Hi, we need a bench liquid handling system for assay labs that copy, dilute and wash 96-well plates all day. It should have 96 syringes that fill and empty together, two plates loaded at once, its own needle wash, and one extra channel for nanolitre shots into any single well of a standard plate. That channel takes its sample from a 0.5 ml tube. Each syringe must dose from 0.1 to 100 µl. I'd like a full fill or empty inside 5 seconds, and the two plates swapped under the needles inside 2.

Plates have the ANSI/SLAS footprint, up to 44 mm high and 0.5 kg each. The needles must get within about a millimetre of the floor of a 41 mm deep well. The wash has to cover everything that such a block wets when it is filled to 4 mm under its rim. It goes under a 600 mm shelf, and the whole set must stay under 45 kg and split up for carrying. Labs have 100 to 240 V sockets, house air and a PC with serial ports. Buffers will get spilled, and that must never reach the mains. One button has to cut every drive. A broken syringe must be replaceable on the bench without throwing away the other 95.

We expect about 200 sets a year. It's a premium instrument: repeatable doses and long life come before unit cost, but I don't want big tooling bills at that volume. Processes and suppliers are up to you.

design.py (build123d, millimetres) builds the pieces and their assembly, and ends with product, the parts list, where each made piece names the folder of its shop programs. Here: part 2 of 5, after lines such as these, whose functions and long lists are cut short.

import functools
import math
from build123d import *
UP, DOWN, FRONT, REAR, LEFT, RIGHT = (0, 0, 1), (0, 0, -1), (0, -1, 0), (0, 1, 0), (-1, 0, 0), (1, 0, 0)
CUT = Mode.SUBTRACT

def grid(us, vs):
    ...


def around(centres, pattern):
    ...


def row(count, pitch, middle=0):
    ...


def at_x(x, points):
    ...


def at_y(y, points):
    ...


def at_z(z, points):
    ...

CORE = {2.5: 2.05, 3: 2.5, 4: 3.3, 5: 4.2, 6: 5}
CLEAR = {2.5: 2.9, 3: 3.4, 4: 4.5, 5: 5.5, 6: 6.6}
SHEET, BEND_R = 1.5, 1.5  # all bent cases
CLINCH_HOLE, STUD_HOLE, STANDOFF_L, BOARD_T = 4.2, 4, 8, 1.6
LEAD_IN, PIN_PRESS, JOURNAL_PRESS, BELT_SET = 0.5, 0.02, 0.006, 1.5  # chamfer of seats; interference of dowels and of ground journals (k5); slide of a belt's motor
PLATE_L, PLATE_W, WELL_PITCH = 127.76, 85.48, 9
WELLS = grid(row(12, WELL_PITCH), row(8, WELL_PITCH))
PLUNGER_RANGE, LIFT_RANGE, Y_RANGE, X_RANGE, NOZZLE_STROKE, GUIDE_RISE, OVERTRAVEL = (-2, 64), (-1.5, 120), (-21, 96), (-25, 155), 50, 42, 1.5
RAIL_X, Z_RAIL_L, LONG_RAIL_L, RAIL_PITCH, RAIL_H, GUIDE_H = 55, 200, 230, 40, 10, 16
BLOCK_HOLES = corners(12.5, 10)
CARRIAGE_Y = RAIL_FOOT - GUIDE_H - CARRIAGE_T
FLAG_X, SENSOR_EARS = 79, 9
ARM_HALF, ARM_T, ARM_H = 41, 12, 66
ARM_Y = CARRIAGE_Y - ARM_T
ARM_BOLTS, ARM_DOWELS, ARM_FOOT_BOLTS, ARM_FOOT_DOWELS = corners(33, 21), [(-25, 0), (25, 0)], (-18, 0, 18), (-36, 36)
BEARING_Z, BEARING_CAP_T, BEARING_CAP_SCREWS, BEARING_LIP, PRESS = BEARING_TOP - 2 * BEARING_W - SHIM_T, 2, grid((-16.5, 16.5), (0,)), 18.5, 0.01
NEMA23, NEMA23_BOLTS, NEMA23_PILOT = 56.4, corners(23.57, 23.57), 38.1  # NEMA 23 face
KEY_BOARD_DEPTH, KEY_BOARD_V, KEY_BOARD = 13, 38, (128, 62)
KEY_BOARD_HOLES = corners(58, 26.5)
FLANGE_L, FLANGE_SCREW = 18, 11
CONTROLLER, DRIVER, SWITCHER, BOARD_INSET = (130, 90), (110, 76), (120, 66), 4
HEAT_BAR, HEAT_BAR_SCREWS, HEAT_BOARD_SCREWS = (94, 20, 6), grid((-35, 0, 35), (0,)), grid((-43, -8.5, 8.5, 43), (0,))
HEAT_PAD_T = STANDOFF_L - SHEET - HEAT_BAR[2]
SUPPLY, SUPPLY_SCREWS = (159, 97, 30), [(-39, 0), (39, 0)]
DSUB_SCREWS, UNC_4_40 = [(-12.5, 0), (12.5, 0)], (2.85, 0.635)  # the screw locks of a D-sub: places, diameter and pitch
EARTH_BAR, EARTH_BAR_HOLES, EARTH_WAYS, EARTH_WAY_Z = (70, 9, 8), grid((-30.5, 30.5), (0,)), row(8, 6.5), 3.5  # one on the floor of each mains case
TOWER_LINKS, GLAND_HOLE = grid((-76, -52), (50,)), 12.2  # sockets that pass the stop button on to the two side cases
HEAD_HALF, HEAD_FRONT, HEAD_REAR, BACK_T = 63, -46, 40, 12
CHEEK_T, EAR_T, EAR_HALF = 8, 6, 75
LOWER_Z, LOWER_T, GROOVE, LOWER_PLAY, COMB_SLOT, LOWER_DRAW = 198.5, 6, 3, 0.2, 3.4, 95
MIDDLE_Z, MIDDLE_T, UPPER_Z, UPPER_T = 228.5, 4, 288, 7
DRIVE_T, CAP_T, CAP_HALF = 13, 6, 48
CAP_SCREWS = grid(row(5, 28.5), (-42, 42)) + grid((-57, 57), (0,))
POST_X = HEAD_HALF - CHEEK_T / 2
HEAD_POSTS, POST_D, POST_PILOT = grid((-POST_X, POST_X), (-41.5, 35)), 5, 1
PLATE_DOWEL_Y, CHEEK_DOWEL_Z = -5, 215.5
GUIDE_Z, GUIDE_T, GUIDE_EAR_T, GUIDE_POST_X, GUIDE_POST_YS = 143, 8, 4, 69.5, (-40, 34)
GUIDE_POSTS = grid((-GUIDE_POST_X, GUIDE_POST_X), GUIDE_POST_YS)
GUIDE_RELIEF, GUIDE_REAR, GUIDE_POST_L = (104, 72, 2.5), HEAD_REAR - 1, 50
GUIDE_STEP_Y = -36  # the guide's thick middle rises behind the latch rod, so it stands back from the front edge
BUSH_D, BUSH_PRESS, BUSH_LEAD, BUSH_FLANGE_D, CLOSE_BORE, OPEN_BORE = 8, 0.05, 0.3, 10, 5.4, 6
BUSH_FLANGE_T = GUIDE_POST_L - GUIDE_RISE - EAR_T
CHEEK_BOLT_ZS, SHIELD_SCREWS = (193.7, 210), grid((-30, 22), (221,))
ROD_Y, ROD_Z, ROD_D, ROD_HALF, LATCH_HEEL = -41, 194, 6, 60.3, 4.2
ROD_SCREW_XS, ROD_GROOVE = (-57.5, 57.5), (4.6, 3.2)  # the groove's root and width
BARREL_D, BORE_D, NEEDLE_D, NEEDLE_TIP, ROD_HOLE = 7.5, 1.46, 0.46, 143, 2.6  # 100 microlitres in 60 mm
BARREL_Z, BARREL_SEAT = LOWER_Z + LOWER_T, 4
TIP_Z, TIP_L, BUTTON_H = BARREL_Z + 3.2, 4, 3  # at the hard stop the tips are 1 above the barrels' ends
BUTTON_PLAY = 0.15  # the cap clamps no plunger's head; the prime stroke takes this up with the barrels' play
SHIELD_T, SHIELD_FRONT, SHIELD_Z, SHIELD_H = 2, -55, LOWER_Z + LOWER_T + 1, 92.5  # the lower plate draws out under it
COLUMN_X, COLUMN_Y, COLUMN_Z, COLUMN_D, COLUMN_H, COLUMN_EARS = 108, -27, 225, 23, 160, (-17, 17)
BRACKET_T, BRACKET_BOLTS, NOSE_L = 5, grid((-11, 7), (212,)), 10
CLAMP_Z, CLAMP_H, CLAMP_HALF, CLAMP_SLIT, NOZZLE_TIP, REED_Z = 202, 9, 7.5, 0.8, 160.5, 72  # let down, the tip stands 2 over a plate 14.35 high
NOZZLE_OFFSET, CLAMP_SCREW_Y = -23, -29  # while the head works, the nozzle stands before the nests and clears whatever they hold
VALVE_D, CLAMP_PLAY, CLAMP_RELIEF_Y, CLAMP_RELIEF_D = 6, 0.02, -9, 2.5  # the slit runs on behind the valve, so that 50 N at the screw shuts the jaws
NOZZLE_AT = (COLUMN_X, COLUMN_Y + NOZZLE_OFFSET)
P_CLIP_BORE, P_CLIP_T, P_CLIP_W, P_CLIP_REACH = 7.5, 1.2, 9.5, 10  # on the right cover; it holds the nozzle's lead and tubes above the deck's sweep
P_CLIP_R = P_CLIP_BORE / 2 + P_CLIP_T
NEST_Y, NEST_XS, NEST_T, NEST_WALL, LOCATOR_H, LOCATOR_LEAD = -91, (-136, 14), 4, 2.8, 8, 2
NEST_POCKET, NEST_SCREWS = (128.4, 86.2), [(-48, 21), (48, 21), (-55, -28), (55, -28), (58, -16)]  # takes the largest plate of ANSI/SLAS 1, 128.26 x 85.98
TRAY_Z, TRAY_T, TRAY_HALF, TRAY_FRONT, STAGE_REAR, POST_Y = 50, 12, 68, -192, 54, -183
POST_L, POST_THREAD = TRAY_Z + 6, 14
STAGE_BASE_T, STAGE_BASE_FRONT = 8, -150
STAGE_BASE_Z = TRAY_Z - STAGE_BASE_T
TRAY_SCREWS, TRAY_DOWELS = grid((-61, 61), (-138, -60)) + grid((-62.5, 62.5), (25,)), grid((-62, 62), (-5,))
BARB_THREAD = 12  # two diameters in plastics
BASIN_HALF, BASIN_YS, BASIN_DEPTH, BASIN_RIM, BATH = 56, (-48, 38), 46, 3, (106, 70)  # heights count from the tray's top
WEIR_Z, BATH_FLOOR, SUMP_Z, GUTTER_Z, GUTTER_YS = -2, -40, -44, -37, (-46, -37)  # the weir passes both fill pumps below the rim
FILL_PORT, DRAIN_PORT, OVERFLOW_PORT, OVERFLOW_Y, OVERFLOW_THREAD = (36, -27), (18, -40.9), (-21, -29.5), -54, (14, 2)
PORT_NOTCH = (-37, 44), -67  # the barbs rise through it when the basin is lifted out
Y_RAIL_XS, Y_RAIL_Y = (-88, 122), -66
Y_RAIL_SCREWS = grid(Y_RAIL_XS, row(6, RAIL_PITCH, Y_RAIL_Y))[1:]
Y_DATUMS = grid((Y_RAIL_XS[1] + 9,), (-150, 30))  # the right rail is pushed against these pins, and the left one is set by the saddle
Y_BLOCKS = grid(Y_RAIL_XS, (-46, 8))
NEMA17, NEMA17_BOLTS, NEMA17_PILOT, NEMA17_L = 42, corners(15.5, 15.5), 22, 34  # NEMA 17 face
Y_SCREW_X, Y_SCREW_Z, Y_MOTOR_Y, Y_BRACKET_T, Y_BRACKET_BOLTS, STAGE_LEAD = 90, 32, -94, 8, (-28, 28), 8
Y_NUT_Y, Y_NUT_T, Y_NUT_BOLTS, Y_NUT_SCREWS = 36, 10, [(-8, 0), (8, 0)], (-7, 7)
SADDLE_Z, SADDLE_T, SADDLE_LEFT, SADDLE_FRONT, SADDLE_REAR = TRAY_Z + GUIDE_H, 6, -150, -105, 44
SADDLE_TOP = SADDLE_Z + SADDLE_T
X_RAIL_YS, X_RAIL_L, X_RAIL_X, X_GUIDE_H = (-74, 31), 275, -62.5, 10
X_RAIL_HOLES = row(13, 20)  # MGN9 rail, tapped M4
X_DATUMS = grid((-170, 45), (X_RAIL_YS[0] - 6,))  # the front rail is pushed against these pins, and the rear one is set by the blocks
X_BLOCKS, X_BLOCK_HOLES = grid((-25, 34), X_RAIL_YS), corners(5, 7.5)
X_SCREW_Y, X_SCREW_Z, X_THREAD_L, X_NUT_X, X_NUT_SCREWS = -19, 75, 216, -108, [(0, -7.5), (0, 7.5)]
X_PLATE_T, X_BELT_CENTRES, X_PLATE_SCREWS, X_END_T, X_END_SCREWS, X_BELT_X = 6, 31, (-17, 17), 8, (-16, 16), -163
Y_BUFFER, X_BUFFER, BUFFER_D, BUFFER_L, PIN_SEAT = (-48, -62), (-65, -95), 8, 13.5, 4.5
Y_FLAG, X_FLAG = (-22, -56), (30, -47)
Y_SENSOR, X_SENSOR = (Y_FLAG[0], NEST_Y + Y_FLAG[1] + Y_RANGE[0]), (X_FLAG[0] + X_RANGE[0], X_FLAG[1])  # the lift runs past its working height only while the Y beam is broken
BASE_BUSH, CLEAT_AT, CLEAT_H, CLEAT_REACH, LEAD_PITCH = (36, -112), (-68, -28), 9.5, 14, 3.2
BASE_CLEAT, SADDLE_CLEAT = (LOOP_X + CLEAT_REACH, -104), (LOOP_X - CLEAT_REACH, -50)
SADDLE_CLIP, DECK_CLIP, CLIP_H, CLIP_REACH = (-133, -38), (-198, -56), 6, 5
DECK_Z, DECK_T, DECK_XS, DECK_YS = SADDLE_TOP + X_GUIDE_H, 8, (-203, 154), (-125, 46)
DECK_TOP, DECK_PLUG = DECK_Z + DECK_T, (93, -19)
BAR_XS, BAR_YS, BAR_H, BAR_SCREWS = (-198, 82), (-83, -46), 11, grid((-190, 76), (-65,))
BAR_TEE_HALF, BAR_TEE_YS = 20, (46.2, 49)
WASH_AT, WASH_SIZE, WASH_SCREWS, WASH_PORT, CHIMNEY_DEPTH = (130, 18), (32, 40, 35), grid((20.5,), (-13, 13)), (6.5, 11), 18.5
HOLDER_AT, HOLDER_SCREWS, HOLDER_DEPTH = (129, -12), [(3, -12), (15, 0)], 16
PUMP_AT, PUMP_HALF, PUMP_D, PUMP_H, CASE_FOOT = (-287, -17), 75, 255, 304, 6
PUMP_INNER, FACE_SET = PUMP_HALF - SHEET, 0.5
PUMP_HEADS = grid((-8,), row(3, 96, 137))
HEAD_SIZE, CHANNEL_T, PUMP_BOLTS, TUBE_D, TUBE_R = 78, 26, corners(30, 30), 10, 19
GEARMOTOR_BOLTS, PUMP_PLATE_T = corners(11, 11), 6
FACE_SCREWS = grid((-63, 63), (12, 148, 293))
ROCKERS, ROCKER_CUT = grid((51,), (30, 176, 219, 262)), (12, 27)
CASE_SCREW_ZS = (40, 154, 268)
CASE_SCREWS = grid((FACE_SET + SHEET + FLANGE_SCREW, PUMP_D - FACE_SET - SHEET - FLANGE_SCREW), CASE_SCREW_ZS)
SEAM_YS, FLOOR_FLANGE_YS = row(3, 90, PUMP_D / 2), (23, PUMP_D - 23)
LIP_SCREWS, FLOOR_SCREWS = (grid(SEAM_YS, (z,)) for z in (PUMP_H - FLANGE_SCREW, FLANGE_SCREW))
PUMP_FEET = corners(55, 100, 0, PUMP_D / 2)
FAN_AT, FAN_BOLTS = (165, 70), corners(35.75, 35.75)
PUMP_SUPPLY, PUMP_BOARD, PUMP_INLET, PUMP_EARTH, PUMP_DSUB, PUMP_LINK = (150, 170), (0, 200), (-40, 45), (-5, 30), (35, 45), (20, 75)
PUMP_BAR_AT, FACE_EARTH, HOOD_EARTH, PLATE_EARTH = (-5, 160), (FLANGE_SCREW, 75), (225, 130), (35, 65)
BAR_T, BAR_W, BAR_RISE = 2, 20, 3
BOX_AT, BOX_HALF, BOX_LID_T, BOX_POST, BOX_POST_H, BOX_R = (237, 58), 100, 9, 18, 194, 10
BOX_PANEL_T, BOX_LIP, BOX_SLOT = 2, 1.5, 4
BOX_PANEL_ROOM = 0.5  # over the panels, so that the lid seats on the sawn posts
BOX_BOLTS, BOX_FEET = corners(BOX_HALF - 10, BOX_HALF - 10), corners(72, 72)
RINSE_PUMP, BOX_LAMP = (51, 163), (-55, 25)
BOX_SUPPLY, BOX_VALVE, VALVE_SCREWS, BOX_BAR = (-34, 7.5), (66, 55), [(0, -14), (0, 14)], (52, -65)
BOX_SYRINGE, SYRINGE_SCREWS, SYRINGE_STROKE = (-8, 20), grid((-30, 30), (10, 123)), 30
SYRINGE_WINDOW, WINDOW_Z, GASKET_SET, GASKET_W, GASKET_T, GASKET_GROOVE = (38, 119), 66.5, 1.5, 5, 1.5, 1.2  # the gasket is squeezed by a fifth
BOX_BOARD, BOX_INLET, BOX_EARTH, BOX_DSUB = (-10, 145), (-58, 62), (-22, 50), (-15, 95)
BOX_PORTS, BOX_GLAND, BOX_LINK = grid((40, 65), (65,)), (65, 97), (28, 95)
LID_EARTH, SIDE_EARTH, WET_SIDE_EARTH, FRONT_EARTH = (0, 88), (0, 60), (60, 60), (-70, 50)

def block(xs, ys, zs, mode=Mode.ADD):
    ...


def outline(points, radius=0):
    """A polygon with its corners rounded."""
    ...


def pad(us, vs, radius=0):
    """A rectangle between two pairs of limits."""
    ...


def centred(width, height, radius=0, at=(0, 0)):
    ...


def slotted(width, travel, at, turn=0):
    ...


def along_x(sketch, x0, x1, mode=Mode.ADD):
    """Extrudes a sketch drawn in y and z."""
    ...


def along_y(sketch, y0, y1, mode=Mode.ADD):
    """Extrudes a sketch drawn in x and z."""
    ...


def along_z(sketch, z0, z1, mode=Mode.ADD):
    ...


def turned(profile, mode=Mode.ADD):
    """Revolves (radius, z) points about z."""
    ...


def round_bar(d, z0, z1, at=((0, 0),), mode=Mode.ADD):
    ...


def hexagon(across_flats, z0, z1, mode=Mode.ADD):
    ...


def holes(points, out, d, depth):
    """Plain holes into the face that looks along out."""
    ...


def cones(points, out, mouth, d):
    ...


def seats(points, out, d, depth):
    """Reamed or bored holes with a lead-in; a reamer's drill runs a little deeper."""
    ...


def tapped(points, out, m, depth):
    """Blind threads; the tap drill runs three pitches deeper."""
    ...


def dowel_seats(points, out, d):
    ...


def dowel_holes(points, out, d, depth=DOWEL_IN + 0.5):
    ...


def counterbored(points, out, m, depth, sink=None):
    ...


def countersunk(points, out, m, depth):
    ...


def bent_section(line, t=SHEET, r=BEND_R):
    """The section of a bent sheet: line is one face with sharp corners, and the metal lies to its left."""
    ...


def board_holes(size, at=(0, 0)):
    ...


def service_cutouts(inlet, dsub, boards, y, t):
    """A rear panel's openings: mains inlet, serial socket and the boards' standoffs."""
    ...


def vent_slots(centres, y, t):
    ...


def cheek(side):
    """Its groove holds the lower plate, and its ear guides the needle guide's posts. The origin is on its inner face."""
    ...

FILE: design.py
def make_left_cheek():
    return cheek(-1)


def make_right_cheek():
    return cheek(1)


def make_lower_plate():
    """A comb: the barrels stand on its fingers. With the latch open it draws out to the front, and a single barrel can be pulled down off its plunger."""
    half, bevel, columns = HEAD_HALF - CHEEK_T + GROOVE - 0.1, 6.5, row(12, WELL_PITCH)
    rear, tips, first = HEAD_REAR - LOWER_PLAY, HEAD_REAR + GROOVE - 0.5, min(y for _, y in WELLS)
    with BuildPart() as plate:
        block((-half, half), (HEAD_FRONT, rear), (0, LOWER_T))
        block((columns[0], columns[-1]), (rear, tips), (0, LOWER_T))
        for x in columns:
            along_z(slotted(COMB_SLOT, 80, (x, first + 40), 90), 0, LOWER_T, CUT)
        fillet(plate.edges().filter_by(Axis.Z).filter_by_position(Axis.Y, rear - 0.1, tips + 0.1), 1.5)  # leads the barrels' noses in
        for side in (-1, 1):  # the front corners are bevelled from below
            split(bisect_by=Plane((side * (half - bevel), HEAD_FRONT, 0), z_dir=(-side, 1, math.sqrt(2))))
    return plate.part


def make_middle_plate():
    """The barrels are pushed up through it, one by one."""
    with BuildPart() as plate:
        along_z(pad((-HEAD_HALF, HEAD_HALF), (HEAD_FRONT, HEAD_REAR), 1), 0, MIDDLE_T)
        holes(at_z(0, WELLS), DOWN, BARREL_D + 0.15, MIDDLE_T)
        cones(at_z(0, WELLS), DOWN, BARREL_D + 1.3, BARREL_D + 0.15)
        holes(at_z(MIDDLE_T, HEAD_POSTS), UP, 3.2, MIDDLE_T)
        holes(at_z(MIDDLE_T, HEAD_POSTS), UP, POST_D + 0.05, POST_PILOT)
        dowel_holes(at_z(0, grid((-POST_X, POST_X), (PLATE_DOWEL_Y,))), DOWN, 3, MIDDLE_T)
    return plate.part


def make_upper_plate():
    step = UPPER_T - 3.5
    with BuildPart() as plate:
        along_z(pad((-HEAD_HALF, HEAD_HALF), (HEAD_FRONT, HEAD_REAR), 1), 0, UPPER_T)
        for x, y in HEAD_POSTS:  # the corners are let down for the screw heads
            along_z(centred(16, 16, 3, (x + math.copysign(4, x), y + math.copysign(4, y))), step, UPPER_T, CUT)
        holes(at_z(0, WELLS), DOWN, ROD_HOLE, UPPER_T)
        cones(at_z(UPPER_T, WELLS), UP, ROD_HOLE + 1.6, ROD_HOLE)
        holes(at_z(0, WELLS), DOWN, BARREL_D + 0.15, BARREL_SEAT)
        cones(at_z(0, WELLS), DOWN, BARREL_D + 1.3, BARREL_D + 0.15)
        holes(at_z(0, HEAD_POSTS), DOWN, CLEAR[3], UPPER_T)
        holes(at_z(0, HEAD_POSTS), DOWN, POST_D + 0.05, POST_PILOT)
    return plate.part


def make_head_post():
    """Both its ends sit in pilots, which set the upper plate over the middle one."""
    length = UPPER_Z - MIDDLE_Z - MIDDLE_T + 2 * POST_PILOT
    with BuildPart() as post:
        turned([(0, -10), (1.1, -10), (1.5, -9.6), (1.5, 0), (POST_D / 2, 0), (POST_D / 2, length), (0, length)])
        tapped([(0, 0, length)], UP, 3, 8)
    return post.part


def make_latch_rod():
    """A screw from below holds each end; the latch screw's tip runs in the groove, and keeps the latch in the middle."""
    root, width = ROD_GROOVE
    with BuildPart() as rod:
        round_bar(ROD_D, -ROD_HALF, ROD_HALF)
        chamfer(rod.edges().filter_by(GeomType.CIRCLE), LEAD_IN)
        turned([(root / 2, -width / 2), (ROD_D, -width / 2), (ROD_D, width / 2), (root / 2, width / 2)], CUT)
        holes(at_y(-ROD_D, grid((0,), ROD_SCREW_XS)), FRONT, 2.5, 2 * ROD_D)
    return rod.part


def make_latch():
    """Stands up before the lower plate and keeps it in its grooves; with its screw eased it swings forward and down. The origin is on the rod."""
    heel, nose = LATCH_HEEL, HEAD_FRONT - ROD_Y
    with BuildPart() as latch:
        along_x(outline([(-8, -heel), (heel, -heel), (heel, heel), (nose, heel), (nose, 9), (-9, 9), (-9, 2.5), (-8, 2.5)]), -10, 10)
        fillet(latch.edges().filter_by(Axis.X).sort_by_distance((0, heel, heel))[0], 4)
        holes([(10, 0, 0)], RIGHT, ROD_D + 0.1, 20)
        holes([(0, -8, 0)], FRONT, 3, 8)
    return latch.part


def make_drive_plate():
    """Traps the plungers' heads under the cap; its tongue runs through the shell's slot."""
    right = [(HEAD_HALF, -CAP_HALF), (HEAD_HALF, CAP_HALF), (ARM_HALF, CAP_HALF), (ARM_HALF, CARRIAGE_Y)]
    with BuildPart() as plate:
        along_z(outline(right + [(-x, y) for x, y in right[::-1]]), 0, DRIVE_T)
        fillet(plate.edges().filter_by(Axis.Z).filter_by(lambda e: abs(e.center().X) < HEAD_HALF - 1), 4)
        holes(at_z(DRIVE_T, WELLS), UP, ROD_HOLE, DRIVE_T)
        holes(at_z(DRIVE_T, WELLS), UP, 5.8, BUTTON_H + BUTTON_PLAY)  # each head floats 0.4 sideways and finds its bore
        cones(at_z(DRIVE_T, WELLS), UP, 6.4, 5.8)
        dowel_seats(at_z(DRIVE_T, grid(ARM_FOOT_DOWELS, (ARM_Y + ARM_T / 2,))), UP, 4)
        tapped(at_z(DRIVE_T, CAP_SCREWS), UP, 3, 8)
        counterbored(at_z(0, grid(ARM_FOOT_BOLTS, (ARM_Y + ARM_T / 2,))), DOWN, 5, DRIVE_T)
    return plate.part


def make_cap_plate():
    with BuildPart() as cap:
        along_z(centred(2 * HEAD_HALF, 2 * CAP_HALF, 1), 0, CAP_T)
        counterbored(at_z(CAP_T, CAP_SCREWS), UP, 3, CAP_T, 2.5)
    return cap.part


def make_needle_guide():
    """Hangs round the needles, and rides up on the plate that the lift brings."""
    with BuildPart() as guide:
        along_z(pad((-EAR_HALF, EAR_HALF), (HEAD_FRONT, GUIDE_REAR), 2), 0, GUIDE_EAR_T)
        block((-54, 54), (GUIDE_STEP_Y, GUIDE_REAR), (0, GUIDE_T))
        along_z(centred(*GUIDE_RELIEF[:2], 4.5), 0, GUIDE_RELIEF[2], CUT)  # the wet tips stand free of the bores, and the guide keeps off the wells' rims
        holes(at_z(GUIDE_T, WELLS), UP, 1.2, GUIDE_T)
        cones(at_z(GUIDE_T, WELLS), UP, 4.5, 1.2)
        holes(at_z(GUIDE_EAR_T, grid(ROD_SCREW_XS, (ROD_Y,))), UP, 5.5, GUIDE_EAR_T)  # for the heads of the latch rod's screws
        holes(at_z(GUIDE_EAR_T, GUIDE_POSTS), UP, 4, GUIDE_EAR_T)
    return guide.part


def post_bush(bore):
    """Pressed into a cheek's ear from above; the post's head hangs on its flange."""
    r, flange = (BUSH_D + BUSH_PRESS) / 2, BUSH_FLANGE_D / 2
    with BuildPart() as bush:
        turned([(bore / 2, -EAR_T), (r - BUSH_LEAD, -EAR_T), (r, BUSH_LEAD - EAR_T), (r, 0), (flange, 0), (flange, BUSH_FLANGE_T), (bore / 2, BUSH_FLANGE_T)])
    return bush.part


def make_guide_bush():
    return post_bush(CLOSE_BORE)


def make_open_bush():
    return post_bush(OPEN_BORE)


def make_shield():
    half = HEAD_HALF + SHIELD_T
    with BuildPart() as shield:
        along_z(bent_section([(-half, 36), (-half, SHIELD_FRONT), (half, SHIELD_FRONT), (half, 36)], SHIELD_T, 3), 0, SHIELD_H)
        along_x(pad((-20.5, 16.5), (-5, COLUMN_Z - SHIELD_Z + 0.5), 2), HEAD_HALF - 1, half + 1, CUT)  # for the nozzle bracket
        for side in (-1, 1):
            holes(at_x(side * half, [(y, z - SHIELD_Z) for y, z in SHIELD_SCREWS]), (side, 0, 0), CLEAR[3], SHIELD_T)
    return shield.part


def make_nozzle_bracket():
    """The origin is under the column, on the bracket's top."""
    root, foot = HEAD_HALF - COLUMN_X, (-20 - COLUMN_Y, 16 - COLUMN_Y)
    with BuildPart() as bracket:
        along_z(outline([(root, foot[0]), (-32, foot[0]), (-24, -12), (23, -12), (23, 12), (-10, 12), (root + 7, foot[1]), (root, foot[1])]), -BRACKET_T, 0)
        fillet(bracket.edges().filter_by(Axis.Z).filter_by_position(Axis.X, root + 8, 30), 5)
        block((root, root + 7), foot, (-19, 0))
        holes(at_x(root + 7, [(y - COLUMN_Y, z - COLUMN_Z) for y, z in BRACKET_BOLTS]), RIGHT, CLEAR[4], 7)
        holes([(0, 0, 0)], UP, 8, BRACKET_T)  # M8x1 for the cylinder's nose
        holes(at_z(0, grid(COLUMN_EARS, (0,))), UP, CLEAR[3], BRACKET_T)
    return bracket.part


def make_column():
    """The white cover of the nozzle's air cylinder."""
    with BuildPart() as column:
        round_bar(COLUMN_D, 0, COLUMN_H)
        fillet(column.edges().group_by(Axis.Z)[-1], 2)
        along_z(centred(44, 14, 2), 0, 11)
        round_bar(COLUMN_D - 5, 0, COLUMN_H - 3, mode=CUT)
        round_bar(6, 0, COLUMN_H, mode=CUT)
        holes([(0, COLUMN_D / 2, REED_Z + 19)], REAR, 8, COLUMN_D / 2)  # the reed switch's lead
        holes(at_z(0, grid(COLUMN_EARS, (0,))), DOWN, 2.3, 9.5)
    return column.part


def clamp_blank():
    """The nozzle's clamp before it is slit; the origin is under the cylinder's rod."""
    with BuildPart() as blank:
        block((-CLAMP_HALF, CLAMP_HALF), (CLAMP_SCREW_Y - 3.5, 4.5), (0, CLAMP_H))
        holes([(0, 0, CLAMP_H)], UP, 4, CLAMP_H)
        seats([(0, NOZZLE_OFFSET, CLAMP_H)], UP, VALVE_D + CLAMP_PLAY, CLAMP_H)
        holes([(0, CLAMP_RELIEF_Y, CLAMP_H)], UP, CLAMP_RELIEF_D, CLAMP_H)
    return blank.part


def make_nozzle_clamp():
    """Two long jaws, which one screw draws onto the valve."""
    with BuildPart() as clamp:
        add(clamp_blank())
        block((-CLAMP_SLIT / 2, CLAMP_SLIT / 2), (CLAMP_SCREW_Y - 5, CLAMP_RELIEF_Y), (0, CLAMP_H), CUT)
        holes([(-CLAMP_HALF, CLAMP_SCREW_Y, CLAMP_H / 2)], LEFT, 3, CLAMP_HALF)
        holes([(CLAMP_HALF, CLAMP_SCREW_Y, CLAMP_H / 2)], RIGHT, CLEAR[3], CLAMP_HALF)
    return clamp.part


# ---------------------------------------------------------------- stage
def travel_slot(at, limits, along):
    """The slot in which a steel pin runs in its rubber buffer; its ends are the stops."""
    run = (at[along] + limits[0] - BUFFER_D / 2, at[along] + limits[1] + BUFFER_D / 2)
    across = (at[1 - along] - 5, at[1 - along] + 5)
    return pad(*((run, across), (across, run))[along], 4)


def basin_opening(t):
    """The basin drops into it, and lifts out of it with its barbs."""
    along_z(pad((-BASIN_HALF - 0.3, BASIN_HALF + 0.3), (BASIN_YS[0] - 0.3, BASIN_YS[1] + 0.3), 6), 0, t, CUT)
    along_z(pad(PORT_NOTCH[0], (PORT_NOTCH[1], 0), 5), 0, t, CUT)


def make_lift_tray():
    right = [(TRAY_HALF, TRAY_FRONT), (TRAY_HALF, STAGE_REAR), (ARM_HALF, STAGE_REAR), (ARM_HALF, CARRIAGE_Y)]
    with BuildPart() as tray:
        along_z(outline(right + [(-x, y) for x, y in right[::-1]], 4), 0, TRAY_T)
        basin_opening(TRAY_T)
        along_z(pad(PORT_NOTCH[0], (-177, 0), 5), 0, TRAY_T, CUT)  # for the Y flag and the saddle's lead
        along_z(pad((PORT_NOTCH[0][0], Y_SENSOR[0] + 11), (Y_SENSOR[1] - 14.5, 0), 5), 0, TRAY_T, CUT)  # for the Y switch
        dowel_seats(at_z(0, TRAY_DOWELS), DOWN, 4)
        dowel_seats(at_z(TRAY_T, grid(ARM_FOOT_DOWELS, (ARM_Y + ARM_T / 2,))), UP, 4)
        along_z(travel_slot((Y_BUFFER[0], NEST_Y + Y_BUFFER[1]), Y_RANGE, 1), 0, TRAY_T, CUT)
        holes(at_z(0, TRAY_SCREWS), DOWN, 4, TRAY_T)
        holes([(0, POST_Y, 0)], DOWN, 6, TRAY_T)
        counterbored(at_z(0, grid(ARM_FOOT_BOLTS, (ARM_Y + ARM_T / 2,))), DOWN, 5, TRAY_T, 4.5)
    return tray.part


def make_stage_base():
    """Carries both Y rails, the Y motor and the Y switch; a wing runs out under the right rail's end."""
    half, left, edge = NEMA17 / 2 + 2, Y_RAIL_XS[0] - 12, Y_RAIL_XS[1] + 13
    first, last, end = Y_MOTOR_Y - NEMA17_L - 4, NOZZLE_AT[1] + 8, NEST_Y + Y_NUT_Y + Y_NUT_T / 2 + Y_RANGE[1] + 1
    right = [(half, first), (half, last), (16, last + 8), (16, end)]  # the slot takes the motor, the nut and, at full lift, the nozzle's tip
    tongue = [(Y_SENSOR[0] + dx, y) for dx, y in ((-10, STAGE_BASE_FRONT), (-10, Y_SENSOR[1] - 12.5), (10, Y_SENSOR[1] - 12.5), (10, STAGE_BASE_FRONT))]
    wing = [(110, STAGE_BASE_FRONT), (110, -175), (149, -175), (149, -140), (edge, -130)]
    with BuildPart() as base:
        along_z(outline([(left, STAGE_REAR), (left, STAGE_BASE_FRONT), *tongue, *wing, (edge, STAGE_REAR)], 4), 0, STAGE_BASE_T)
        basin_opening(STAGE_BASE_T)
        along_z(outline([(Y_SCREW_X + x, y) for x, y in right + [(-x, y) for x, y in right[::-1]]], 4), 0, STAGE_BASE_T, CUT)
        holes(at_z(0, TRAY_SCREWS), DOWN, CLEAR[4], STAGE_BASE_T)
        dowel_holes(at_z(STAGE_BASE_T, TRAY_DOWELS), UP, 4, STAGE_BASE_T)
        dowel_seats(at_z(STAGE_BASE_T, Y_DATUMS), UP, 3)
        holes(at_z(0, Y_RAIL_SCREWS + [CLEAT_AT, BASE_CLEAT] + around([Y_SENSOR], grid((0,), (-SENSOR_EARS, SENSOR_EARS)))), DOWN, 3, STAGE_BASE_T)
        holes(at_z(0, grid([Y_SCREW_X + x for x in Y_BRACKET_BOLTS], (Y_MOTOR_Y + Y_BRACKET_T / 2,))), DOWN, 4, STAGE_BASE_T)
        holes(at_z(0, [BASE_BUSH]), DOWN, 10, STAGE_BASE_T)  # the switches' lead
    return base.part


def make_y_motor_bracket():
    half, wing = NEMA17 / 2, STAGE_BASE_Z - Y_SCREW_Z
    right = [(half, -half), (half, 0), (33, 0), (33, wing), (half, wing), (half, half)]
    with BuildPart() as bracket:
        along_y(outline(right + [(-x, z) for x, z in right[::-1]], 1.6), 0, Y_BRACKET_T)
        seats([(0, 0, 0)], FRONT, NEMA17_PILOT + 0.1, Y_BRACKET_T)
        counterbored(at_y(Y_BRACKET_T, NEMA17_BOLTS), REAR, 3, Y_BRACKET_T)
        holes(at_z(0, grid(Y_BRACKET_BOLTS, (Y_BRACKET_T / 2,))), DOWN, CLEAR[4], wing)
    return bracket.part


def make_y_nut_bracket():
    """Hangs from the saddle through the base's slot"""
    top = SADDLE_Z - Y_SCREW_Z
    with BuildPart() as bracket:
        along_y(pad((-12, 12), (-11, top), 1.5), -Y_NUT_T / 2, Y_NUT_T / 2)
        seats([(0, -Y_NUT_T / 2, 0)], FRONT, 10.3, Y_NUT_T)
        holes(at_y(-Y_NUT_T / 2, Y_NUT_BOLTS), FRONT, CLEAR[3], Y_NUT_T)
        tapped(at_z(top, grid(Y_NUT_SCREWS, (0,))), UP, 3, 9)
    return bracket.part


def make_saddle():
    end = SADDLE_LEFT + X_THREAD_L
    with BuildPart() as saddle:
        along_z(outline([(SADDLE_LEFT, SADDLE_FRONT), (106, SADDLE_FRONT), (106, -70), (140, -70), (140, SADDLE_REAR), (SADDLE_LEFT, SADDLE_REAR)], 4), 0, SADDLE_T)
        along_z(pad((SADDLE_LEFT - 10, end + 13), (X_SCREW_Y - 12, X_SCREW_Y + 12), 4), 2, SADDLE_T, CUT)  # trough for the X screw
        along_z(travel_slot(X_BUFFER, X_RANGE, 0), 2, SADDLE_T, CUT)
        lane = SADDLE_CLIP[1] - CLIP_REACH
        along_z(pad((SADDLE_LEFT - 10, X_SENSOR[0] - 14), (lane - 2, lane + 2), 1.9), SADDLE_T - 3, SADDLE_T, CUT)  # the X switch's lead is bonded into it
        counterbored(at_z(SADDLE_T, around(Y_BLOCKS, BLOCK_HOLES) + grid([Y_SCREW_X + x for x in Y_NUT_SCREWS], (Y_NUT_Y,))), UP, 3, SADDLE_T, 3.2)
        counterbored(at_z(0, around(X_BLOCKS, X_BLOCK_HOLES)), DOWN, 3, SADDLE_T)
        threads = around([X_SENSOR], grid((-SENSOR_EARS, SENSOR_EARS), (0,))) + [SADDLE_CLEAT, SADDLE_CLIP] + grid((end + X_END_T / 2,), [X_SCREW_Y + y for y in X_END_SCREWS])
        holes(at_z(0, threads), DOWN, 3, SADDLE_T)
        seats(at_z(0, [Y_FLAG]), DOWN, 3 - PIN_PRESS, SADDLE_T)
        seats(at_z(0, [Y_BUFFER]), DOWN, 5 - PIN_PRESS, SADDLE_T)
        holes(at_z(0, BAR_SCREWS[1:]), DOWN, 9, SADDLE_T)  # for the driver
        tapped(at_x(SADDLE_LEFT, grid([X_SCREW_Y + y for y in X_PLATE_SCREWS], (SADDLE_T / 2,))), LEFT, 3, 8)
    return saddle.part


def make_x_motor_plate():
    """Holds the X motor under the saddle's end, and the screw's first bearing. The origin is on the screw"""
    with BuildPart() as plate:
        along_x(pad((-NEMA17 / 2, NEMA17 / 2), (-X_BELT_CENTRES - NEMA17 / 2, 6.5), 3), -X_PLATE_T, 0)
        holes([(0, 0, 0)], RIGHT, 7, X_PLATE_T)
        seats([(0, 0, 0)], RIGHT, 9 - PRESS, 4)
        along_x(slotted(NEMA17_PILOT + 0.2, BELT_SET, (0, -X_BELT_CENTRES), 90), -X_PLATE_T, 0, CUT)
        for bolt in around([(0, -X_BELT_CENTRES)], NEMA17_BOLTS):  # the X belt is tensioned here
            along_x(slotted(3.6, BELT_SET, bolt, 90), -X_PLATE_T, 0, CUT)
        holes(at_x(0, grid(X_PLATE_SCREWS, (SADDLE_Z + SADDLE_T / 2 - X_SCREW_Z,))), RIGHT, CLEAR[3], X_PLATE_T)
    return plate.part


def make_x_end_block():
    """Holds the X screw's second bearing"""
    seat = SADDLE_TOP - X_SCREW_Z
    right = [(9, -6.5), (9, seat), (20, seat), (20, 2), (9, 2), (9, 6.5)]
    with BuildPart() as end:
        along_x(outline(right + [(-y, z) for y, z in right[::-1]], 1.6), 0, X_END_T)
        holes([(0, 0, 0)], LEFT, 7, X_END_T)
        seats([(0, 0, 0)], LEFT, 9 - PRESS, 4)
        holes(at_z(2, grid((X_END_T / 2,), X_END_SCREWS)), UP, CLEAR[3], 2 - seat)
    return end.part


def deck_screws():
    """Cap screws into every third hole of the X rails, and countersunk ones into the X nut; the nests and the bar cover them."""
    return grid([X_RAIL_X + x for x in X_RAIL_HOLES[::3]], X_RAIL_YS), around([(X_NUT_X, X_SCREW_Y)], X_NUT_SCREWS)


def make_deck():
    with BuildPart() as deck:
        along_z(pad(DECK_XS, DECK_YS, 1.5), 0, DECK_T)
        counterbored(at_z(DECK_T, deck_screws()[0]), UP, 4, DECK_T, 4.2)
        countersunk(at_z(DECK_T, deck_screws()[1]), UP, 3, DECK_T)
        countersunk(at_z(0, BAR_SCREWS), DOWN, 3, DECK_T)
        holes(at_z(DECK_T, around(grid(NEST_XS, (0,)), NEST_SCREWS) + around([WASH_AT], WASH_SCREWS) + around([HOLDER_AT], HOLDER_SCREWS) + [DECK_PLUG]), UP, 3, DECK_T)
        tapped(at_z(0, [DECK_CLIP]), DOWN, 3, 5)
        seats(at_z(0, [X_BUFFER]), DOWN, 5 - PIN_PRESS, PIN_SEAT)
        seats(at_z(0, [X_FLAG] + X_DATUMS), DOWN, 3 - PIN_PRESS, PIN_SEAT)
        tapped(at_y(DECK_YS[0], grid((-125, -75), (DECK_T / 2,))), FRONT, 3, 6)
    return deck.part

def make_nest():
    """Takes an ANSI/SLAS microplate between eight locators, whose tops lean out by 30 degrees to lead it in."""
    length, width = NEST_POCKET
    top = NEST_T + LOCATOR_H
    drop = LOCATOR_LEAD / math.tan(math.radians(30))
    locator = lambda side, half: outline([(side * (half + u), z) for u, z in ((0, NEST_T), (NEST_WALL, NEST_T), (NEST_WALL, top), (LOCATOR_LEAD, top), (0, top - drop))][::side])
    with BuildPart() as nest:
        along_z(centred(length + 2 * NEST_WALL, width + 2 * NEST_WALL), 0, NEST_T)
        for side, way in grid((-1, 1), (-1, 1)):
            along_x(locator(side, width / 2), 26 * way - 6, 26 * way + 6)
            along_y(locator(side, length / 2), 24 * way - 8, 24 * way + 8)
        countersunk(at_z(NEST_T, NEST_SCREWS), UP, 3, NEST_T)
    return nest.part


def make_sensor_bar():
    """The white bar before the nests, with its tongue between them and a cross-piece behind; it holds a plate sensor for each."""
    middle = sum(NEST_XS) / 2
    with BuildPart() as bar:
        along_z(pad(BAR_XS, BAR_YS, 1), 0, BAR_H)
        block((middle - 6.5, middle + 6.5), (BAR_YS[1], BAR_TEE_YS[0]), (0, 4.5))
        block((middle - BAR_TEE_HALF, middle + BAR_TEE_HALF), BAR_TEE_YS, (0, BAR_H))
        along_z(pad((BAR_XS[0] - 10, NEST_XS[1] + 12), (BAR_YS[1] - 15, BAR_YS[1] - 6), 3.5), 0, BAR_H - 1.5, CUT)  # cable channel
        holes(at_y(BAR_YS[1], grid(NEST_XS, (6.5,))), REAR, 4, 6)
        tapped(at_z(0, BAR_SCREWS), DOWN, 3, 6)
    return bar.part


def make_wash_basin():
    """Hangs in the lift tray under the needles. It fills to its weir, what runs over leaves by the gutter, and the drain empties its sump"""
    front, rear = BASIN_YS
    x, bath_front = OVERFLOW_PORT[0], -BATH[1] / 2
    with BuildPart() as basin:
        along_z(pad((-BASIN_HALF, BASIN_HALF), BASIN_YS, 6), -BASIN_DEPTH, 0)
        along_z(pad((-BASIN_HALF - 4, BASIN_HALF + 4), (front, rear + 4), 6), 0, BASIN_RIM)
        block((x - 10, x + 10), (OVERFLOW_Y, front), (-BASIN_DEPTH, OVERFLOW_PORT[1] + 10))
        fillet(basin.edges().filter_by(Axis.Z).filter_by(lambda e: abs(e.center().Y - front) < 0.1 and abs(abs(e.center().X - x) - 10) < 0.1), 5.5)
        along_z(centred(*BATH, 6.5), BATH_FLOOR, BASIN_RIM, CUT)
        along_z(pad((DRAIN_PORT[0] - 8, DRAIN_PORT[0] + 8), (bath_front, bath_front + 12), 5.5), SUMP_Z, BATH_FLOOR, CUT)
        along_z(pad((-51, 51), GUTTER_YS, 4.4), WEIR_Z - 12, BASIN_RIM, CUT)
        along_z(pad((x - 12, x + 12), GUTTER_YS, 4.4), GUTTER_Z, BASIN_RIM, CUT)
        block((-46, 46), (GUTTER_YS[1] - 1, bath_front + 1), (WEIR_Z, BASIN_RIM), CUT)
        holes(at_y(front, [FILL_PORT, DRAIN_PORT]), FRONT, 6, bath_front - front)
        holes(at_y(OVERFLOW_Y, [OVERFLOW_PORT]), FRONT, OVERFLOW_THREAD[0], GUTTER_YS[0] - OVERFLOW_Y)
    return basin.part


def make_wash_block():
    """The single nozzle is rinsed in its chimney; the well drains to the right."""
    width, depth, height = WASH_SIZE
    with BuildPart() as wash:
        along_z(centred(width, depth, 1.5), 0, height)
        along_z(pad((-width / 2, width / 2 + 8), (-depth / 2, depth / 2), 1.5), 0, 5)
        floor = WASH_PORT[1] + 7
        along_z(centred(width - 8, depth - 6, 3.5), floor, height, CUT)
        round_bar(8, floor, height - 2)
        holes([(0, 0, height - 2)], UP, 4.5, CHIMNEY_DEPTH)
        holes([(width / 2, *WASH_PORT)], RIGHT, 6, BARB_THREAD + 2)
        holes([(width / 2, *WASH_PORT)], RIGHT, CORE[6], width - 4)
        holes([(-8, WASH_PORT[0], floor)], UP, 3.5, floor - WASH_PORT[1])  # drain
        holes(at_z(5, WASH_SCREWS), UP, CLEAR[3], 5)
    return wash.part


def make_tube_holder():
    """Holds the single nozzle's 0.5 ml tube."""
    with BuildPart() as holder:
        along_z(pad((-9.5, 20), (-17, 7), 2), 0, 5)
        along_z(centred(19, 14, 2), 0, 31)
        holes([(0, 0, 31)], UP, 7.9, HOLDER_DEPTH)
        holes(at_z(5, HOLDER_SCREWS), UP, CLEAR[3], 5)
    return holder.part


def make_support_post():
    """Threaded M6 at both ends."""
    with BuildPart() as post:
        round_bar(6, 0, POST_L)
        chamfer(post.edges().filter_by(GeomType.CIRCLE), 0.7)
    return post.part


# ---------------------------------------------------------------- pump module
def make_pump_chassis():
    """Floor and left wall; the case is two angles"""
    notch = 5
    with BuildPart() as chassis:
        along_y(bent_section([(-PUMP_HALF, PUMP_H - SHEET - BEND_R - 0.2), (-PUMP_HALF, 0), (PUMP_INNER - 0.2, 0)]), 0, PUMP_D)
        block((PUMP_INNER - notch, PUMP_INNER), (FLOOR_FLANGE_YS[0] - 2, FLOOR_FLANGE_YS[1] + 2), (0, SHEET), CUT)
        along_y(bent_section([(PUMP_INNER - notch, 0), (PUMP_INNER, 0), (PUMP_INNER, FLANGE_L)]), *FLOOR_FLANGE_YS)
        holes(at_x(-PUMP_HALF, CASE_SCREWS + [(PUMP_SUPPLY[0], PUMP_SUPPLY[1] + u) for u, _ in SUPPLY_SCREWS]), LEFT, CLEAR[3], SHEET)
        holes(at_x(-PUMP_HALF, LIP_SCREWS), LEFT, CLINCH_HOLE, SHEET)
        holes(at_x(PUMP_INNER, FLOOR_SCREWS), RIGHT, CLINCH_HOLE, SHEET)
        holes(at_z(0, PUMP_FEET), DOWN, CLEAR[4], SHEET)
        holes(at_z(0, around([PUMP_BAR_AT], EARTH_BAR_HOLES)), DOWN, STUD_HOLE, SHEET)
    return chassis.part


def make_pump_cover():
    """Right wall and top, with a lip that sheds spills outside the left wall."""
    lip = -PUMP_HALF - SHEET
    with BuildPart() as cover:
        along_y(bent_section([(PUMP_HALF, 0), (PUMP_HALF, PUMP_H), (lip, PUMP_H), (lip, PUMP_H - FLANGE_L)]), 0, PUMP_D)
        holes(at_x(PUMP_HALF, CASE_SCREWS + FLOOR_SCREWS), RIGHT, CLEAR[3], SHEET)
        holes(at_x(lip, LIP_SCREWS), LEFT, CLEAR[3], SHEET)
        holes(at_x(PUMP_HALF, around([FAN_AT], FAN_BOLTS)), RIGHT, CLEAR[4], SHEET)
        holes(at_x(PUMP_HALF, [FAN_AT]), RIGHT, 76, SHEET)
        holes(at_x(PUMP_HALF, [HOOD_EARTH]), RIGHT, STUD_HOLE, SHEET)
    return cover.part


def pump_end(way):
    """A tray that closes one end of the case; its flanges point along way, from its inner face at y = 0."""
    line = [(-PUMP_INNER, way * FLANGE_L), (-PUMP_INNER, -way * SHEET), (PUMP_INNER, -way * SHEET), (PUMP_INNER, way * FLANGE_L)]
    along_z(bent_section(line[::way]), 3, PUMP_H - 3)
    for side in (-1, 1):
        holes(at_x(side * PUMP_INNER, grid((way * FLANGE_SCREW,), CASE_SCREW_ZS)), (side, 0, 0), CLINCH_HOLE, SHEET)


def make_pump_face():
    with BuildPart() as face:
        pump_end(1)
        holes(at_x(PUMP_INNER, [FACE_EARTH]), RIGHT, STUD_HOLE, SHEET)
        holes(at_y(0, FACE_SCREWS), REAR, CLEAR[3], SHEET)
        holes(at_y(0, around(PUMP_HEADS, PUMP_BOLTS)), REAR, CLEAR[4], SHEET)
        holes(at_y(0, PUMP_HEADS), REAR, 16, SHEET)
        for rocker in ROCKERS:
            along_y(centred(*ROCKER_CUT, 0.5, rocker), -SHEET, 0, CUT)
    return face.part


def make_pump_back():
    """Carries the inlet, the serial and stop sockets and the switching board"""
    with BuildPart() as back:
        pump_end(-1)
        service_cutouts(PUMP_INLET, PUMP_DSUB, board_holes(SWITCHER, PUMP_BOARD), 0, SHEET)
        holes(at_y(0, [PUMP_EARTH]), FRONT, STUD_HOLE, SHEET)
        holes(at_y(0, [PUMP_LINK]), FRONT, GLAND_HOLE, SHEET)
        vent_slots(grid(row(3, 38), row(5, 8, 268)), 0, SHEET)
    return back.part


def make_pump_plate():
    """Behind the face: the gearmotors and the heads are screwed to it"""
    with BuildPart() as plate:
        along_y(pad((-68.5, 68.5), (5, PUMP_H - 5), 3), 0, PUMP_PLATE_T)
        for first, last in ((ROCKERS[0], ROCKERS[0]), (ROCKERS[1], ROCKERS[3])):
            along_y(pad((first[0] - 9, first[0] + 8), (first[1] - 15, last[1] + 16), 3), 0, PUMP_PLATE_T, CUT)
        along_y(pad((61.5, 80), (FACE_EARTH[1] - 7, FACE_EARTH[1] + 7), 3), 0, PUMP_PLATE_T, CUT)  # the face's earth stud passes here
        holes(at_y(0, FACE_SCREWS), FRONT, 3, PUMP_PLATE_T)
        holes(at_y(0, around(PUMP_HEADS, PUMP_BOLTS) + [PLATE_EARTH]), FRONT, 4, PUMP_PLATE_T)
        seats(at_y(PUMP_PLATE_T, PUMP_HEADS), REAR, 20.1, PUMP_PLATE_T)
        counterbored(at_y(0, around(PUMP_HEADS, GEARMOTOR_BOLTS)), FRONT, 3, PUMP_PLATE_T, 3.2)
    return plate.part


def make_pump_bar():
    """The joggled strap across a pump head; its middle clears the rotor's shaft."""
    reach = math.hypot(*PUMP_BOLTS[0])
    right = [(11, BAR_RISE), (11 + BAR_RISE / math.tan(math.radians(35)), 0), (reach + BAR_W / 2, 0)]
    with BuildPart() as bar:
        along_y(bent_section([(-x, z) for x, z in right[::-1]] + right, BAR_T, BAR_T), -BAR_W / 2, BAR_W / 2)
        with BuildSketch(Plane.XY.offset(-1)):
            SlotOverall(2 * reach + BAR_W, BAR_W)
        extrude(amount=10, mode=Mode.INTERSECT)
        holes(at_z(BAR_T, grid((-reach, reach), (0,))), UP, CLEAR[4], BAR_T)
        holes([(0, 0, BAR_RISE + BAR_T)], UP, 10, BAR_T)
    return bar.part


# ---------------------------------------------------------------- dispenser box
def box_plate(face):
    along_z(centred(2 * BOX_HALF, 2 * BOX_HALF, BOX_R), 0, BOX_LID_T)
    countersunk(at_z(BOX_LID_T * (face == UP), BOX_BOLTS), face, 4, BOX_LID_T)


def make_box_top():
    with BuildPart() as top:
        box_plate(UP)
        along_z(centred(2 * BOX_HALF - 40, 2 * BOX_HALF - 40, 10), 0, BOX_LID_T - 5, CUT)
        tapped(at_z(0, [LID_EARTH]), DOWN, 4, 5.7)
    return top.part


def make_box_floor():
    with BuildPart() as floor:
        box_plate(DOWN)
        holes(at_z(0, BOX_FEET + around([BOX_BAR], EARTH_BAR_HOLES)), DOWN, 4, BOX_LID_T)
        holes(at_z(0, around([BOX_VALVE], VALVE_SCREWS)), DOWN, 3, BOX_LID_T)
        countersunk(at_z(0, around([BOX_SUPPLY], [(v, u) for u, v in SUPPLY_SCREWS])), DOWN, 3, BOX_LID_T)
    return floor.part


def post_section():
    """An extruded corner with a slot for each panel; the origin is its screw port."""
    out, end = -10, BOX_POST - 10
    near, far, floor = out + BOX_LIP, out + BOX_LIP + BOX_PANEL_T + 0.2, end - BOX_SLOT
    half = [(end, out), (end, near), (floor, near), (floor, far), (end, far), (end, 1)]
    with BuildSketch() as section:
        Polygon((out, out), *half, *[(y, x) for x, y in half[::-1]], align=None)
        fillet(section.vertices().sort_by_distance((out, out))[0], BOX_R)
    return section.sketch


def make_box_post():
    with BuildPart() as post:
        along_z(post_section(), 0, BOX_POST_H)
        tapped([(0, 0, 0)], DOWN, 4, 13)
        tapped([(0, 0, BOX_POST_H)], UP, 4, 13)
    return post.part


def box_panel():
    half = BOX_HALF - BOX_POST + BOX_SLOT - 0.3
    along_y(pad((-half, half), (0, BOX_POST_H - BOX_PANEL_ROOM), 0.5), 0, BOX_PANEL_T)


def make_box_front():
    with BuildPart() as panel:
        box_panel()
        holes(at_y(0, [RINSE_PUMP]), FRONT, 40.3, BOX_PANEL_T)
        block((RINSE_PUMP[0] - 2, RINSE_PUMP[0] + 2), (0, BOX_PANEL_T), (RINSE_PUMP[1], BOX_POST_H), CUT)
        holes(at_y(0, [BOX_LAMP]), FRONT, 8.1, BOX_PANEL_T)
        holes(at_y(0, [FRONT_EARTH]), FRONT, STUD_HOLE, BOX_PANEL_T)
    return panel.part


def make_box_side():
    with BuildPart() as panel:
        box_panel()
        holes(at_y(0, [(u + 4 * (k % 2), v) for k, v in enumerate(row(6, 6, 168)) for u in row(12, 8, -2)]), FRONT, 4, BOX_PANEL_T)
        holes(at_y(0, [SIDE_EARTH]), FRONT, STUD_HOLE, BOX_PANEL_T)
    return panel.part


def window_frame(inner, outer):
    """A band round the syringe pump's window, between two distances from its edge."""
    width, height = SYRINGE_WINDOW
    around_window = lambda by: centred(width + 2 * by, height + 2 * by, 2 + by, (0, WINDOW_Z))
    return around_window(outer) - around_window(inner)


def make_box_wet_side():
    """The syringe pump hangs on its inner face and shuts its window"""
    with BuildPart() as panel:
        box_panel()
        along_y(centred(*SYRINGE_WINDOW, 2, (BOX_SYRINGE[0], BOX_SYRINGE[1] + WINDOW_Z)), 0, BOX_PANEL_T, CUT)
        holes(at_y(0, around([BOX_SYRINGE], SYRINGE_SCREWS)), FRONT, CLEAR[3], BOX_PANEL_T)
        holes(at_y(0, [WET_SIDE_EARTH]), FRONT, STUD_HOLE, BOX_PANEL_T)
    return panel.part


def make_syringe_gasket():
    with BuildPart() as gasket:
        along_y(window_frame(GASKET_SET, GASKET_SET + GASKET_W), -GASKET_T, 0)
    return gasket.part


def make_box_back():
    with BuildPart() as panel:
        box_panel()
        service_cutouts(BOX_INLET, BOX_DSUB, board_holes(SWITCHER, BOX_BOARD), 0, BOX_PANEL_T)
        holes(at_y(0, BOX_PORTS + [BOX_GLAND, BOX_LINK]), FRONT, GLAND_HOLE, BOX_PANEL_T)
        holes(at_y(0, [BOX_EARTH]), FRONT, STUD_HOLE, BOX_PANEL_T)
    return panel.part


# ---------------------------------------------------------------- circuit boards
def bare_board(size, screws):
    with BuildPart() as board:
        along_z(centred(*size), 0, BOARD_T)
        holes(at_z(BOARD_T, screws), UP, 3.2, BOARD_T)
    return board.part


def make_controller_board():
    return bare_board(CONTROLLER, board_holes(CONTROLLER))


def make_driver_board():
    return bare_board(DRIVER, board_holes(DRIVER) + HEAT_BOARD_SCREWS)


def make_heat_bar():
    with BuildPart() as bar:
        along_z(centred(*HEAT_BAR[:2]), 0, HEAT_BAR[2])
        holes(at_z(0, HEAT_BAR_SCREWS + HEAT_BOARD_SCREWS), DOWN, 3, HEAT_BAR[2])
    return bar.part


def make_heat_pad():
    with BuildPart() as sheet:
        along_z(centred(HEAT_BAR[0] + 2, HEAT_BAR[1] + 1, 1), 0, HEAT_PAD_T)
        holes(at_z(0, HEAT_BOARD_SCREWS), DOWN, CLEAR[3], HEAT_PAD_T)
    return sheet.part


def make_switching_board():
    return bare_board(SWITCHER, board_holes(SWITCHER))


def make_key_board():
    return bare_board(KEY_BOARD, KEY_BOARD_HOLES)


# ---------------------------------------------------------------- standard parts
CAP_HEAD = {2.5: (4.5, 2), 3: (5.5, 2.5), 4: (7, 3), 5: (8.5, 4), 6: (10, 5)}  # across, key
BUTTON_HEAD = {3: (5.7, 1.65, 2), 4: (7.6, 2.2, 2.5)}  # across, high, key
PAN_HEAD = {2.9: (5.5, 2.4), 3: (5.6, 2.4), 4: (8, 3.1)}
NUT_FLATS = {4: 7, 6: 10, 8: 13, 12: 18}


@functools.cache
def fastener(standard):
    """A screw or dowel pin by its name."""
    kind, size = standard.split()
    d, length = (float(v) for v in size.lstrip("M").split("x"))
    point = 0.8 * d if kind == "TAPPING" else 0.12 * d
    shank = [(0, -length), (d / 2 - min(point, 0.4 * d), -length), (d / 2, point - length)]
    with BuildPart() as screw:
        if kind == "ISO4762":
            r, key = CAP_HEAD[d][0] / 2, CAP_HEAD[d][1]
            turned(shank + [(d / 2, 0), (r, 0), (r, 0.9 * d), (0.9 * r, d), (0, d)])
            hexagon(key, 0.45 * d, d, CUT)
        elif kind == "ISO7380":
            r, high, key = BUTTON_HEAD[d][0] / 2, *BUTTON_HEAD[d][1:]
            turned(shank + [(d / 2, 0), (r, 0), (r, 0.15 * high), (0.8 * r, 0.65 * high), (0.42 * r, high), (0, high)])
            hexagon(key, 0.4 * high, high, CUT)
        elif kind == "ISO10642":
            turned(shank + [(d / 2, -0.62 * d), (1.12 * d, 0), (0, 0)])
            hexagon(BUTTON_HEAD[d][2], -0.44 * d, 0, CUT)
        elif kind == "SLOTTED":
            r = PAN_HEAD[d][0] / 2
            turned(shank + [(d / 2, 0), (r, 0), (r, 0.35 * d), (0.75 * r, 0.6 * d), (0, 0.6 * d)])
            block((-r, r), (-0.15 * d, 0.15 * d), (0.3 * d, 0.6 * d), CUT)
        elif kind in ("ISO7045", "TAPPING"):
            r, high = PAN_HEAD[d][0] / 2, PAN_HEAD[d][1]
            turned(shank + [(d / 2, 0), (r, 0), (r, 0.45 * high), (0.85 * r, 0.8 * high), (0.6 * r, high), (0, high)])
            block((-0.55 * r, 0.55 * r), (-0.4, 0.4), (0.4 * high, high), CUT)
            block((-0.4, 0.4), (-0.55 * r, 0.55 * r), (0.4 * high, high), CUT)
        elif kind == "ISO4026":
            turned(shank + [(d / 2, 0), (0, 0)])
            hexagon(d / 2, -d / 2, 0, CUT)
        else:
            round_bar(d, 0, length)
            chamfer(screw.edges().filter_by(GeomType.CIRCLE), 0.1 * d)
    return screw.part


def hex_nut(d, height):
    with BuildPart() as nut:
        hexagon(NUT_FLATS[d], 0, height)
        round_bar(d, 0, height, mode=CUT)
    return nut.part


def locking_nut():
    with BuildPart() as nut:
        hexagon(NUT_FLATS[4], 0, 3.2)
        turned([(0, 3.2), (3.3, 3.2), (2.8, 5), (0, 5)])
        round_bar(4, 0, 5, mode=CUT)
    return nut.part


def sleeve(outside, bore, z0, z1):
    with BuildPart() as ring:
        round_bar(outside, z0, z1)
        round_bar(bore, z0, z1, mode=CUT)
    return ring.part


def revolved(profile):
    with BuildPart() as part:
        turned(profile)
    return part.part


def inner_ring(bore, outside, width):
    return sleeve(bore + 0.32 * (outside - bore), bore, 0, width)


def outer_ring(bore, outside, width):
    return sleeve(outside, bore + 0.36 * (outside - bore), 0, width)


def clinch_nut():
    return revolved([(1.5, -0.9), (CLINCH_HOLE / 2, -0.9), (CLINCH_HOLE / 2, 0), (3.15, 0), (3.15, 1.5), (1.5, 1.5)])


def clinch_stud(length):
    return revolved([(0, 0), (2, 0), (2, length - 0.5), (1.55, length), (0, length)])


def gland():
    with BuildPart() as part:
        turned([(0, -8), (6, -8), (6, 5.5), (8.4, 5.5), (8.4, 16), (7.9, 17.5), (6, 22), (0, 22)])
        hexagon(15, 0, 3.5)
        round_bar(6.5, -8, 22, mode=CUT)
    return part.part


def grommet(hole, length):
    """Its flange lies on z = 0."""
    bore, grip = hole / 2 - 1.5, hole / 2 + 0.1
    return revolved([(bore, -length), (grip, -length), (grip, 0), (hole / 2 + 1.5, 0), (hole / 2 + 1.5, 1), (bore, 1)])


def cleat(leads):
    """The origin is on its screw, and the leads run along y."""
    with BuildPart() as part:
        block((-CLEAT_REACH - leads * LEAD_PITCH / 2 - 1.8, 5), (-5, 5), (-CLEAT_H, 0))
        along_y(slotted(3, (leads - 1) * LEAD_PITCH, (-CLEAT_REACH, -6)), -5, 5, CUT)
        holes([(0, 0, 0)], UP, CLEAR[3], CLEAT_H)
    return part.part


def cable_clip():
    """The origin is on its screw, and the lead runs along x."""
    with BuildPart() as part:
        block((-4, 4), (-CLIP_REACH - 2.5, 3.5), (0, CLIP_H))
        holes([(4, -CLIP_REACH, CLIP_H / 2)], RIGHT, 3, 8)
        holes([(0, 0, CLIP_H)], UP, CLEAR[3], CLIP_H)
    return part.part


def p_clip():
    """The origin is on its screw, and the leads run along x."""
    with BuildSketch() as profile:
        add(pad((-P_CLIP_REACH, P_CLIP_W / 2), (0, 2 * P_CLIP_T)))
        with Locations((-P_CLIP_REACH, P_CLIP_R)):
            Circle(P_CLIP_R)
            Circle(P_CLIP_BORE / 2, mode=CUT)
    with BuildPart() as part:
        along_x(profile.sketch, -P_CLIP_W / 2, P_CLIP_W / 2)
        holes([(0, 0, 2 * P_CLIP_T)], UP, CLEAR[4], 2 * P_CLIP_T)
    return part.part


def screw_lock():
    d = UNC_4_40[0]
    with BuildPart() as part:
        hexagon(4.75, 0, 4.8)
        round_bar(d, -6.4, 0)
        holes([(0, 0, 4.8)], UP, d, 4)
    return part.part


def link_socket():
    with BuildPart() as part:
        round_bar(12, -10, 12)
        hexagon(15, 0, 3)
        round_bar(8.3, 4, 12, mode=CUT)
        block((-0.7, 0.7), (3.2, 4.5), (4, 12))  # key
    return part.part


def stud_foot(d, height, m=4, stud=8):
    return revolved([(0, -height), (d / 2 - 1, -height), (d / 2, 0), (m / 2, 0), (m / 2, stud), (0, stud)])


# ---------------------------------------------------------------- bought units
def rail15(length, count):
    with BuildPart() as rail:
        block((-7.5, 7.5), (-length / 2, length / 2), (0, RAIL_H))
        for side in (-1, 1):
            block((side * 6.3, side * 7.5), (-length / 2, length / 2), (6, 8), CUT)
        holes(at_z(RAIL_H, grid((0,), row(count, RAIL_PITCH))), UP, 3.5, RAIL_H)
        holes(at_z(RAIL_H, grid((0,), row(count, RAIL_PITCH))), UP, 6, 4.5)
    return rail.part


def block15():
    with BuildPart() as part:
        block((-16, 16), (-13.5, 13.5), (4, GUIDE_H))
        block((-15.5, 15.5), (-21, 21), (4.3, GUIDE_H - 0.5))
        block((-7.55, 7.55), (-21, 21), (0, RAIL_H + 0.3), CUT)
        for side in (-1, 1):
            block((side * 6.35, side * 7.6), (-13, 13), (6.03, 7.97))
        holes(at_z(GUIDE_H, BLOCK_HOLES), UP, 3, 4)
    return part.part


def rail9():
    with BuildPart() as rail:
        block((-X_RAIL_L / 2, X_RAIL_L / 2), (-4.5, 4.5), (0, 6.5))
        for side in (-1, 1):
            block((-X_RAIL_L / 2, X_RAIL_L / 2), (side * 3.7, side * 4.5), (4, 5.4), CUT)
        holes(at_z(0, grid(X_RAIL_HOLES, (0,))), DOWN, 4, 6.5)
    return rail.part


def block9():
    with BuildPart() as part:
        block((-9.5, 9.5), (-10, 10), (2, X_GUIDE_H))
        block((-14.4, 14.4), (-9.7, 9.7), (2.2, X_GUIDE_H - 0.3))
        block((-15, 15), (-4.55, 4.55), (0, 6.8), CUT)
        for side in (-1, 1):
            block((-9, 9), (side * 3.75, side * 4.6), (4.03, 5.37))
        holes(at_z(X_GUIDE_H, X_BLOCK_HOLES), UP, 3, 3)
    return part.part


def rotor_room(core_d, length, shaft_d, pilot_h):
    """Hollows a motor's case for its rotor."""
    round_bar(core_d + 0.5, 7.9 - length, -7.9, mode=CUT)
    round_bar(shaft_d + 0.06, 2 - length, pilot_h, mode=CUT)


def rotor(core_d, length, shaft_d, reach, flat=0.5):
    with BuildPart() as part:
        round_bar(core_d, 8 - length, -8)
        round_bar(shaft_d, 3 - length, reach)
        if flat:
            block((shaft_d / 2 - flat, shaft_d), (-5, 5), (reach - 15, reach), CUT)
    return part.part


def nema23():
    with BuildPart() as motor:
        along_z(centred(NEMA23, NEMA23, 4), -56, 0)
        for x, y in NEMA23_BOLTS:
            along_z(centred(16, 16, 4, (x + math.copysign(3, x), y + math.copysign(3, y))), -56, -5, CUT)
        round_bar(NEMA23_PILOT, 0, 1.6)
        block((-8, 8), (NEMA23 / 2, NEMA23 / 2 + 6), (-54, -44))  # socket
        holes(at_z(0, NEMA23_BOLTS), UP, 5, 5)
        rotor_room(30, 56, 6.35, 1.6)
    return motor.part
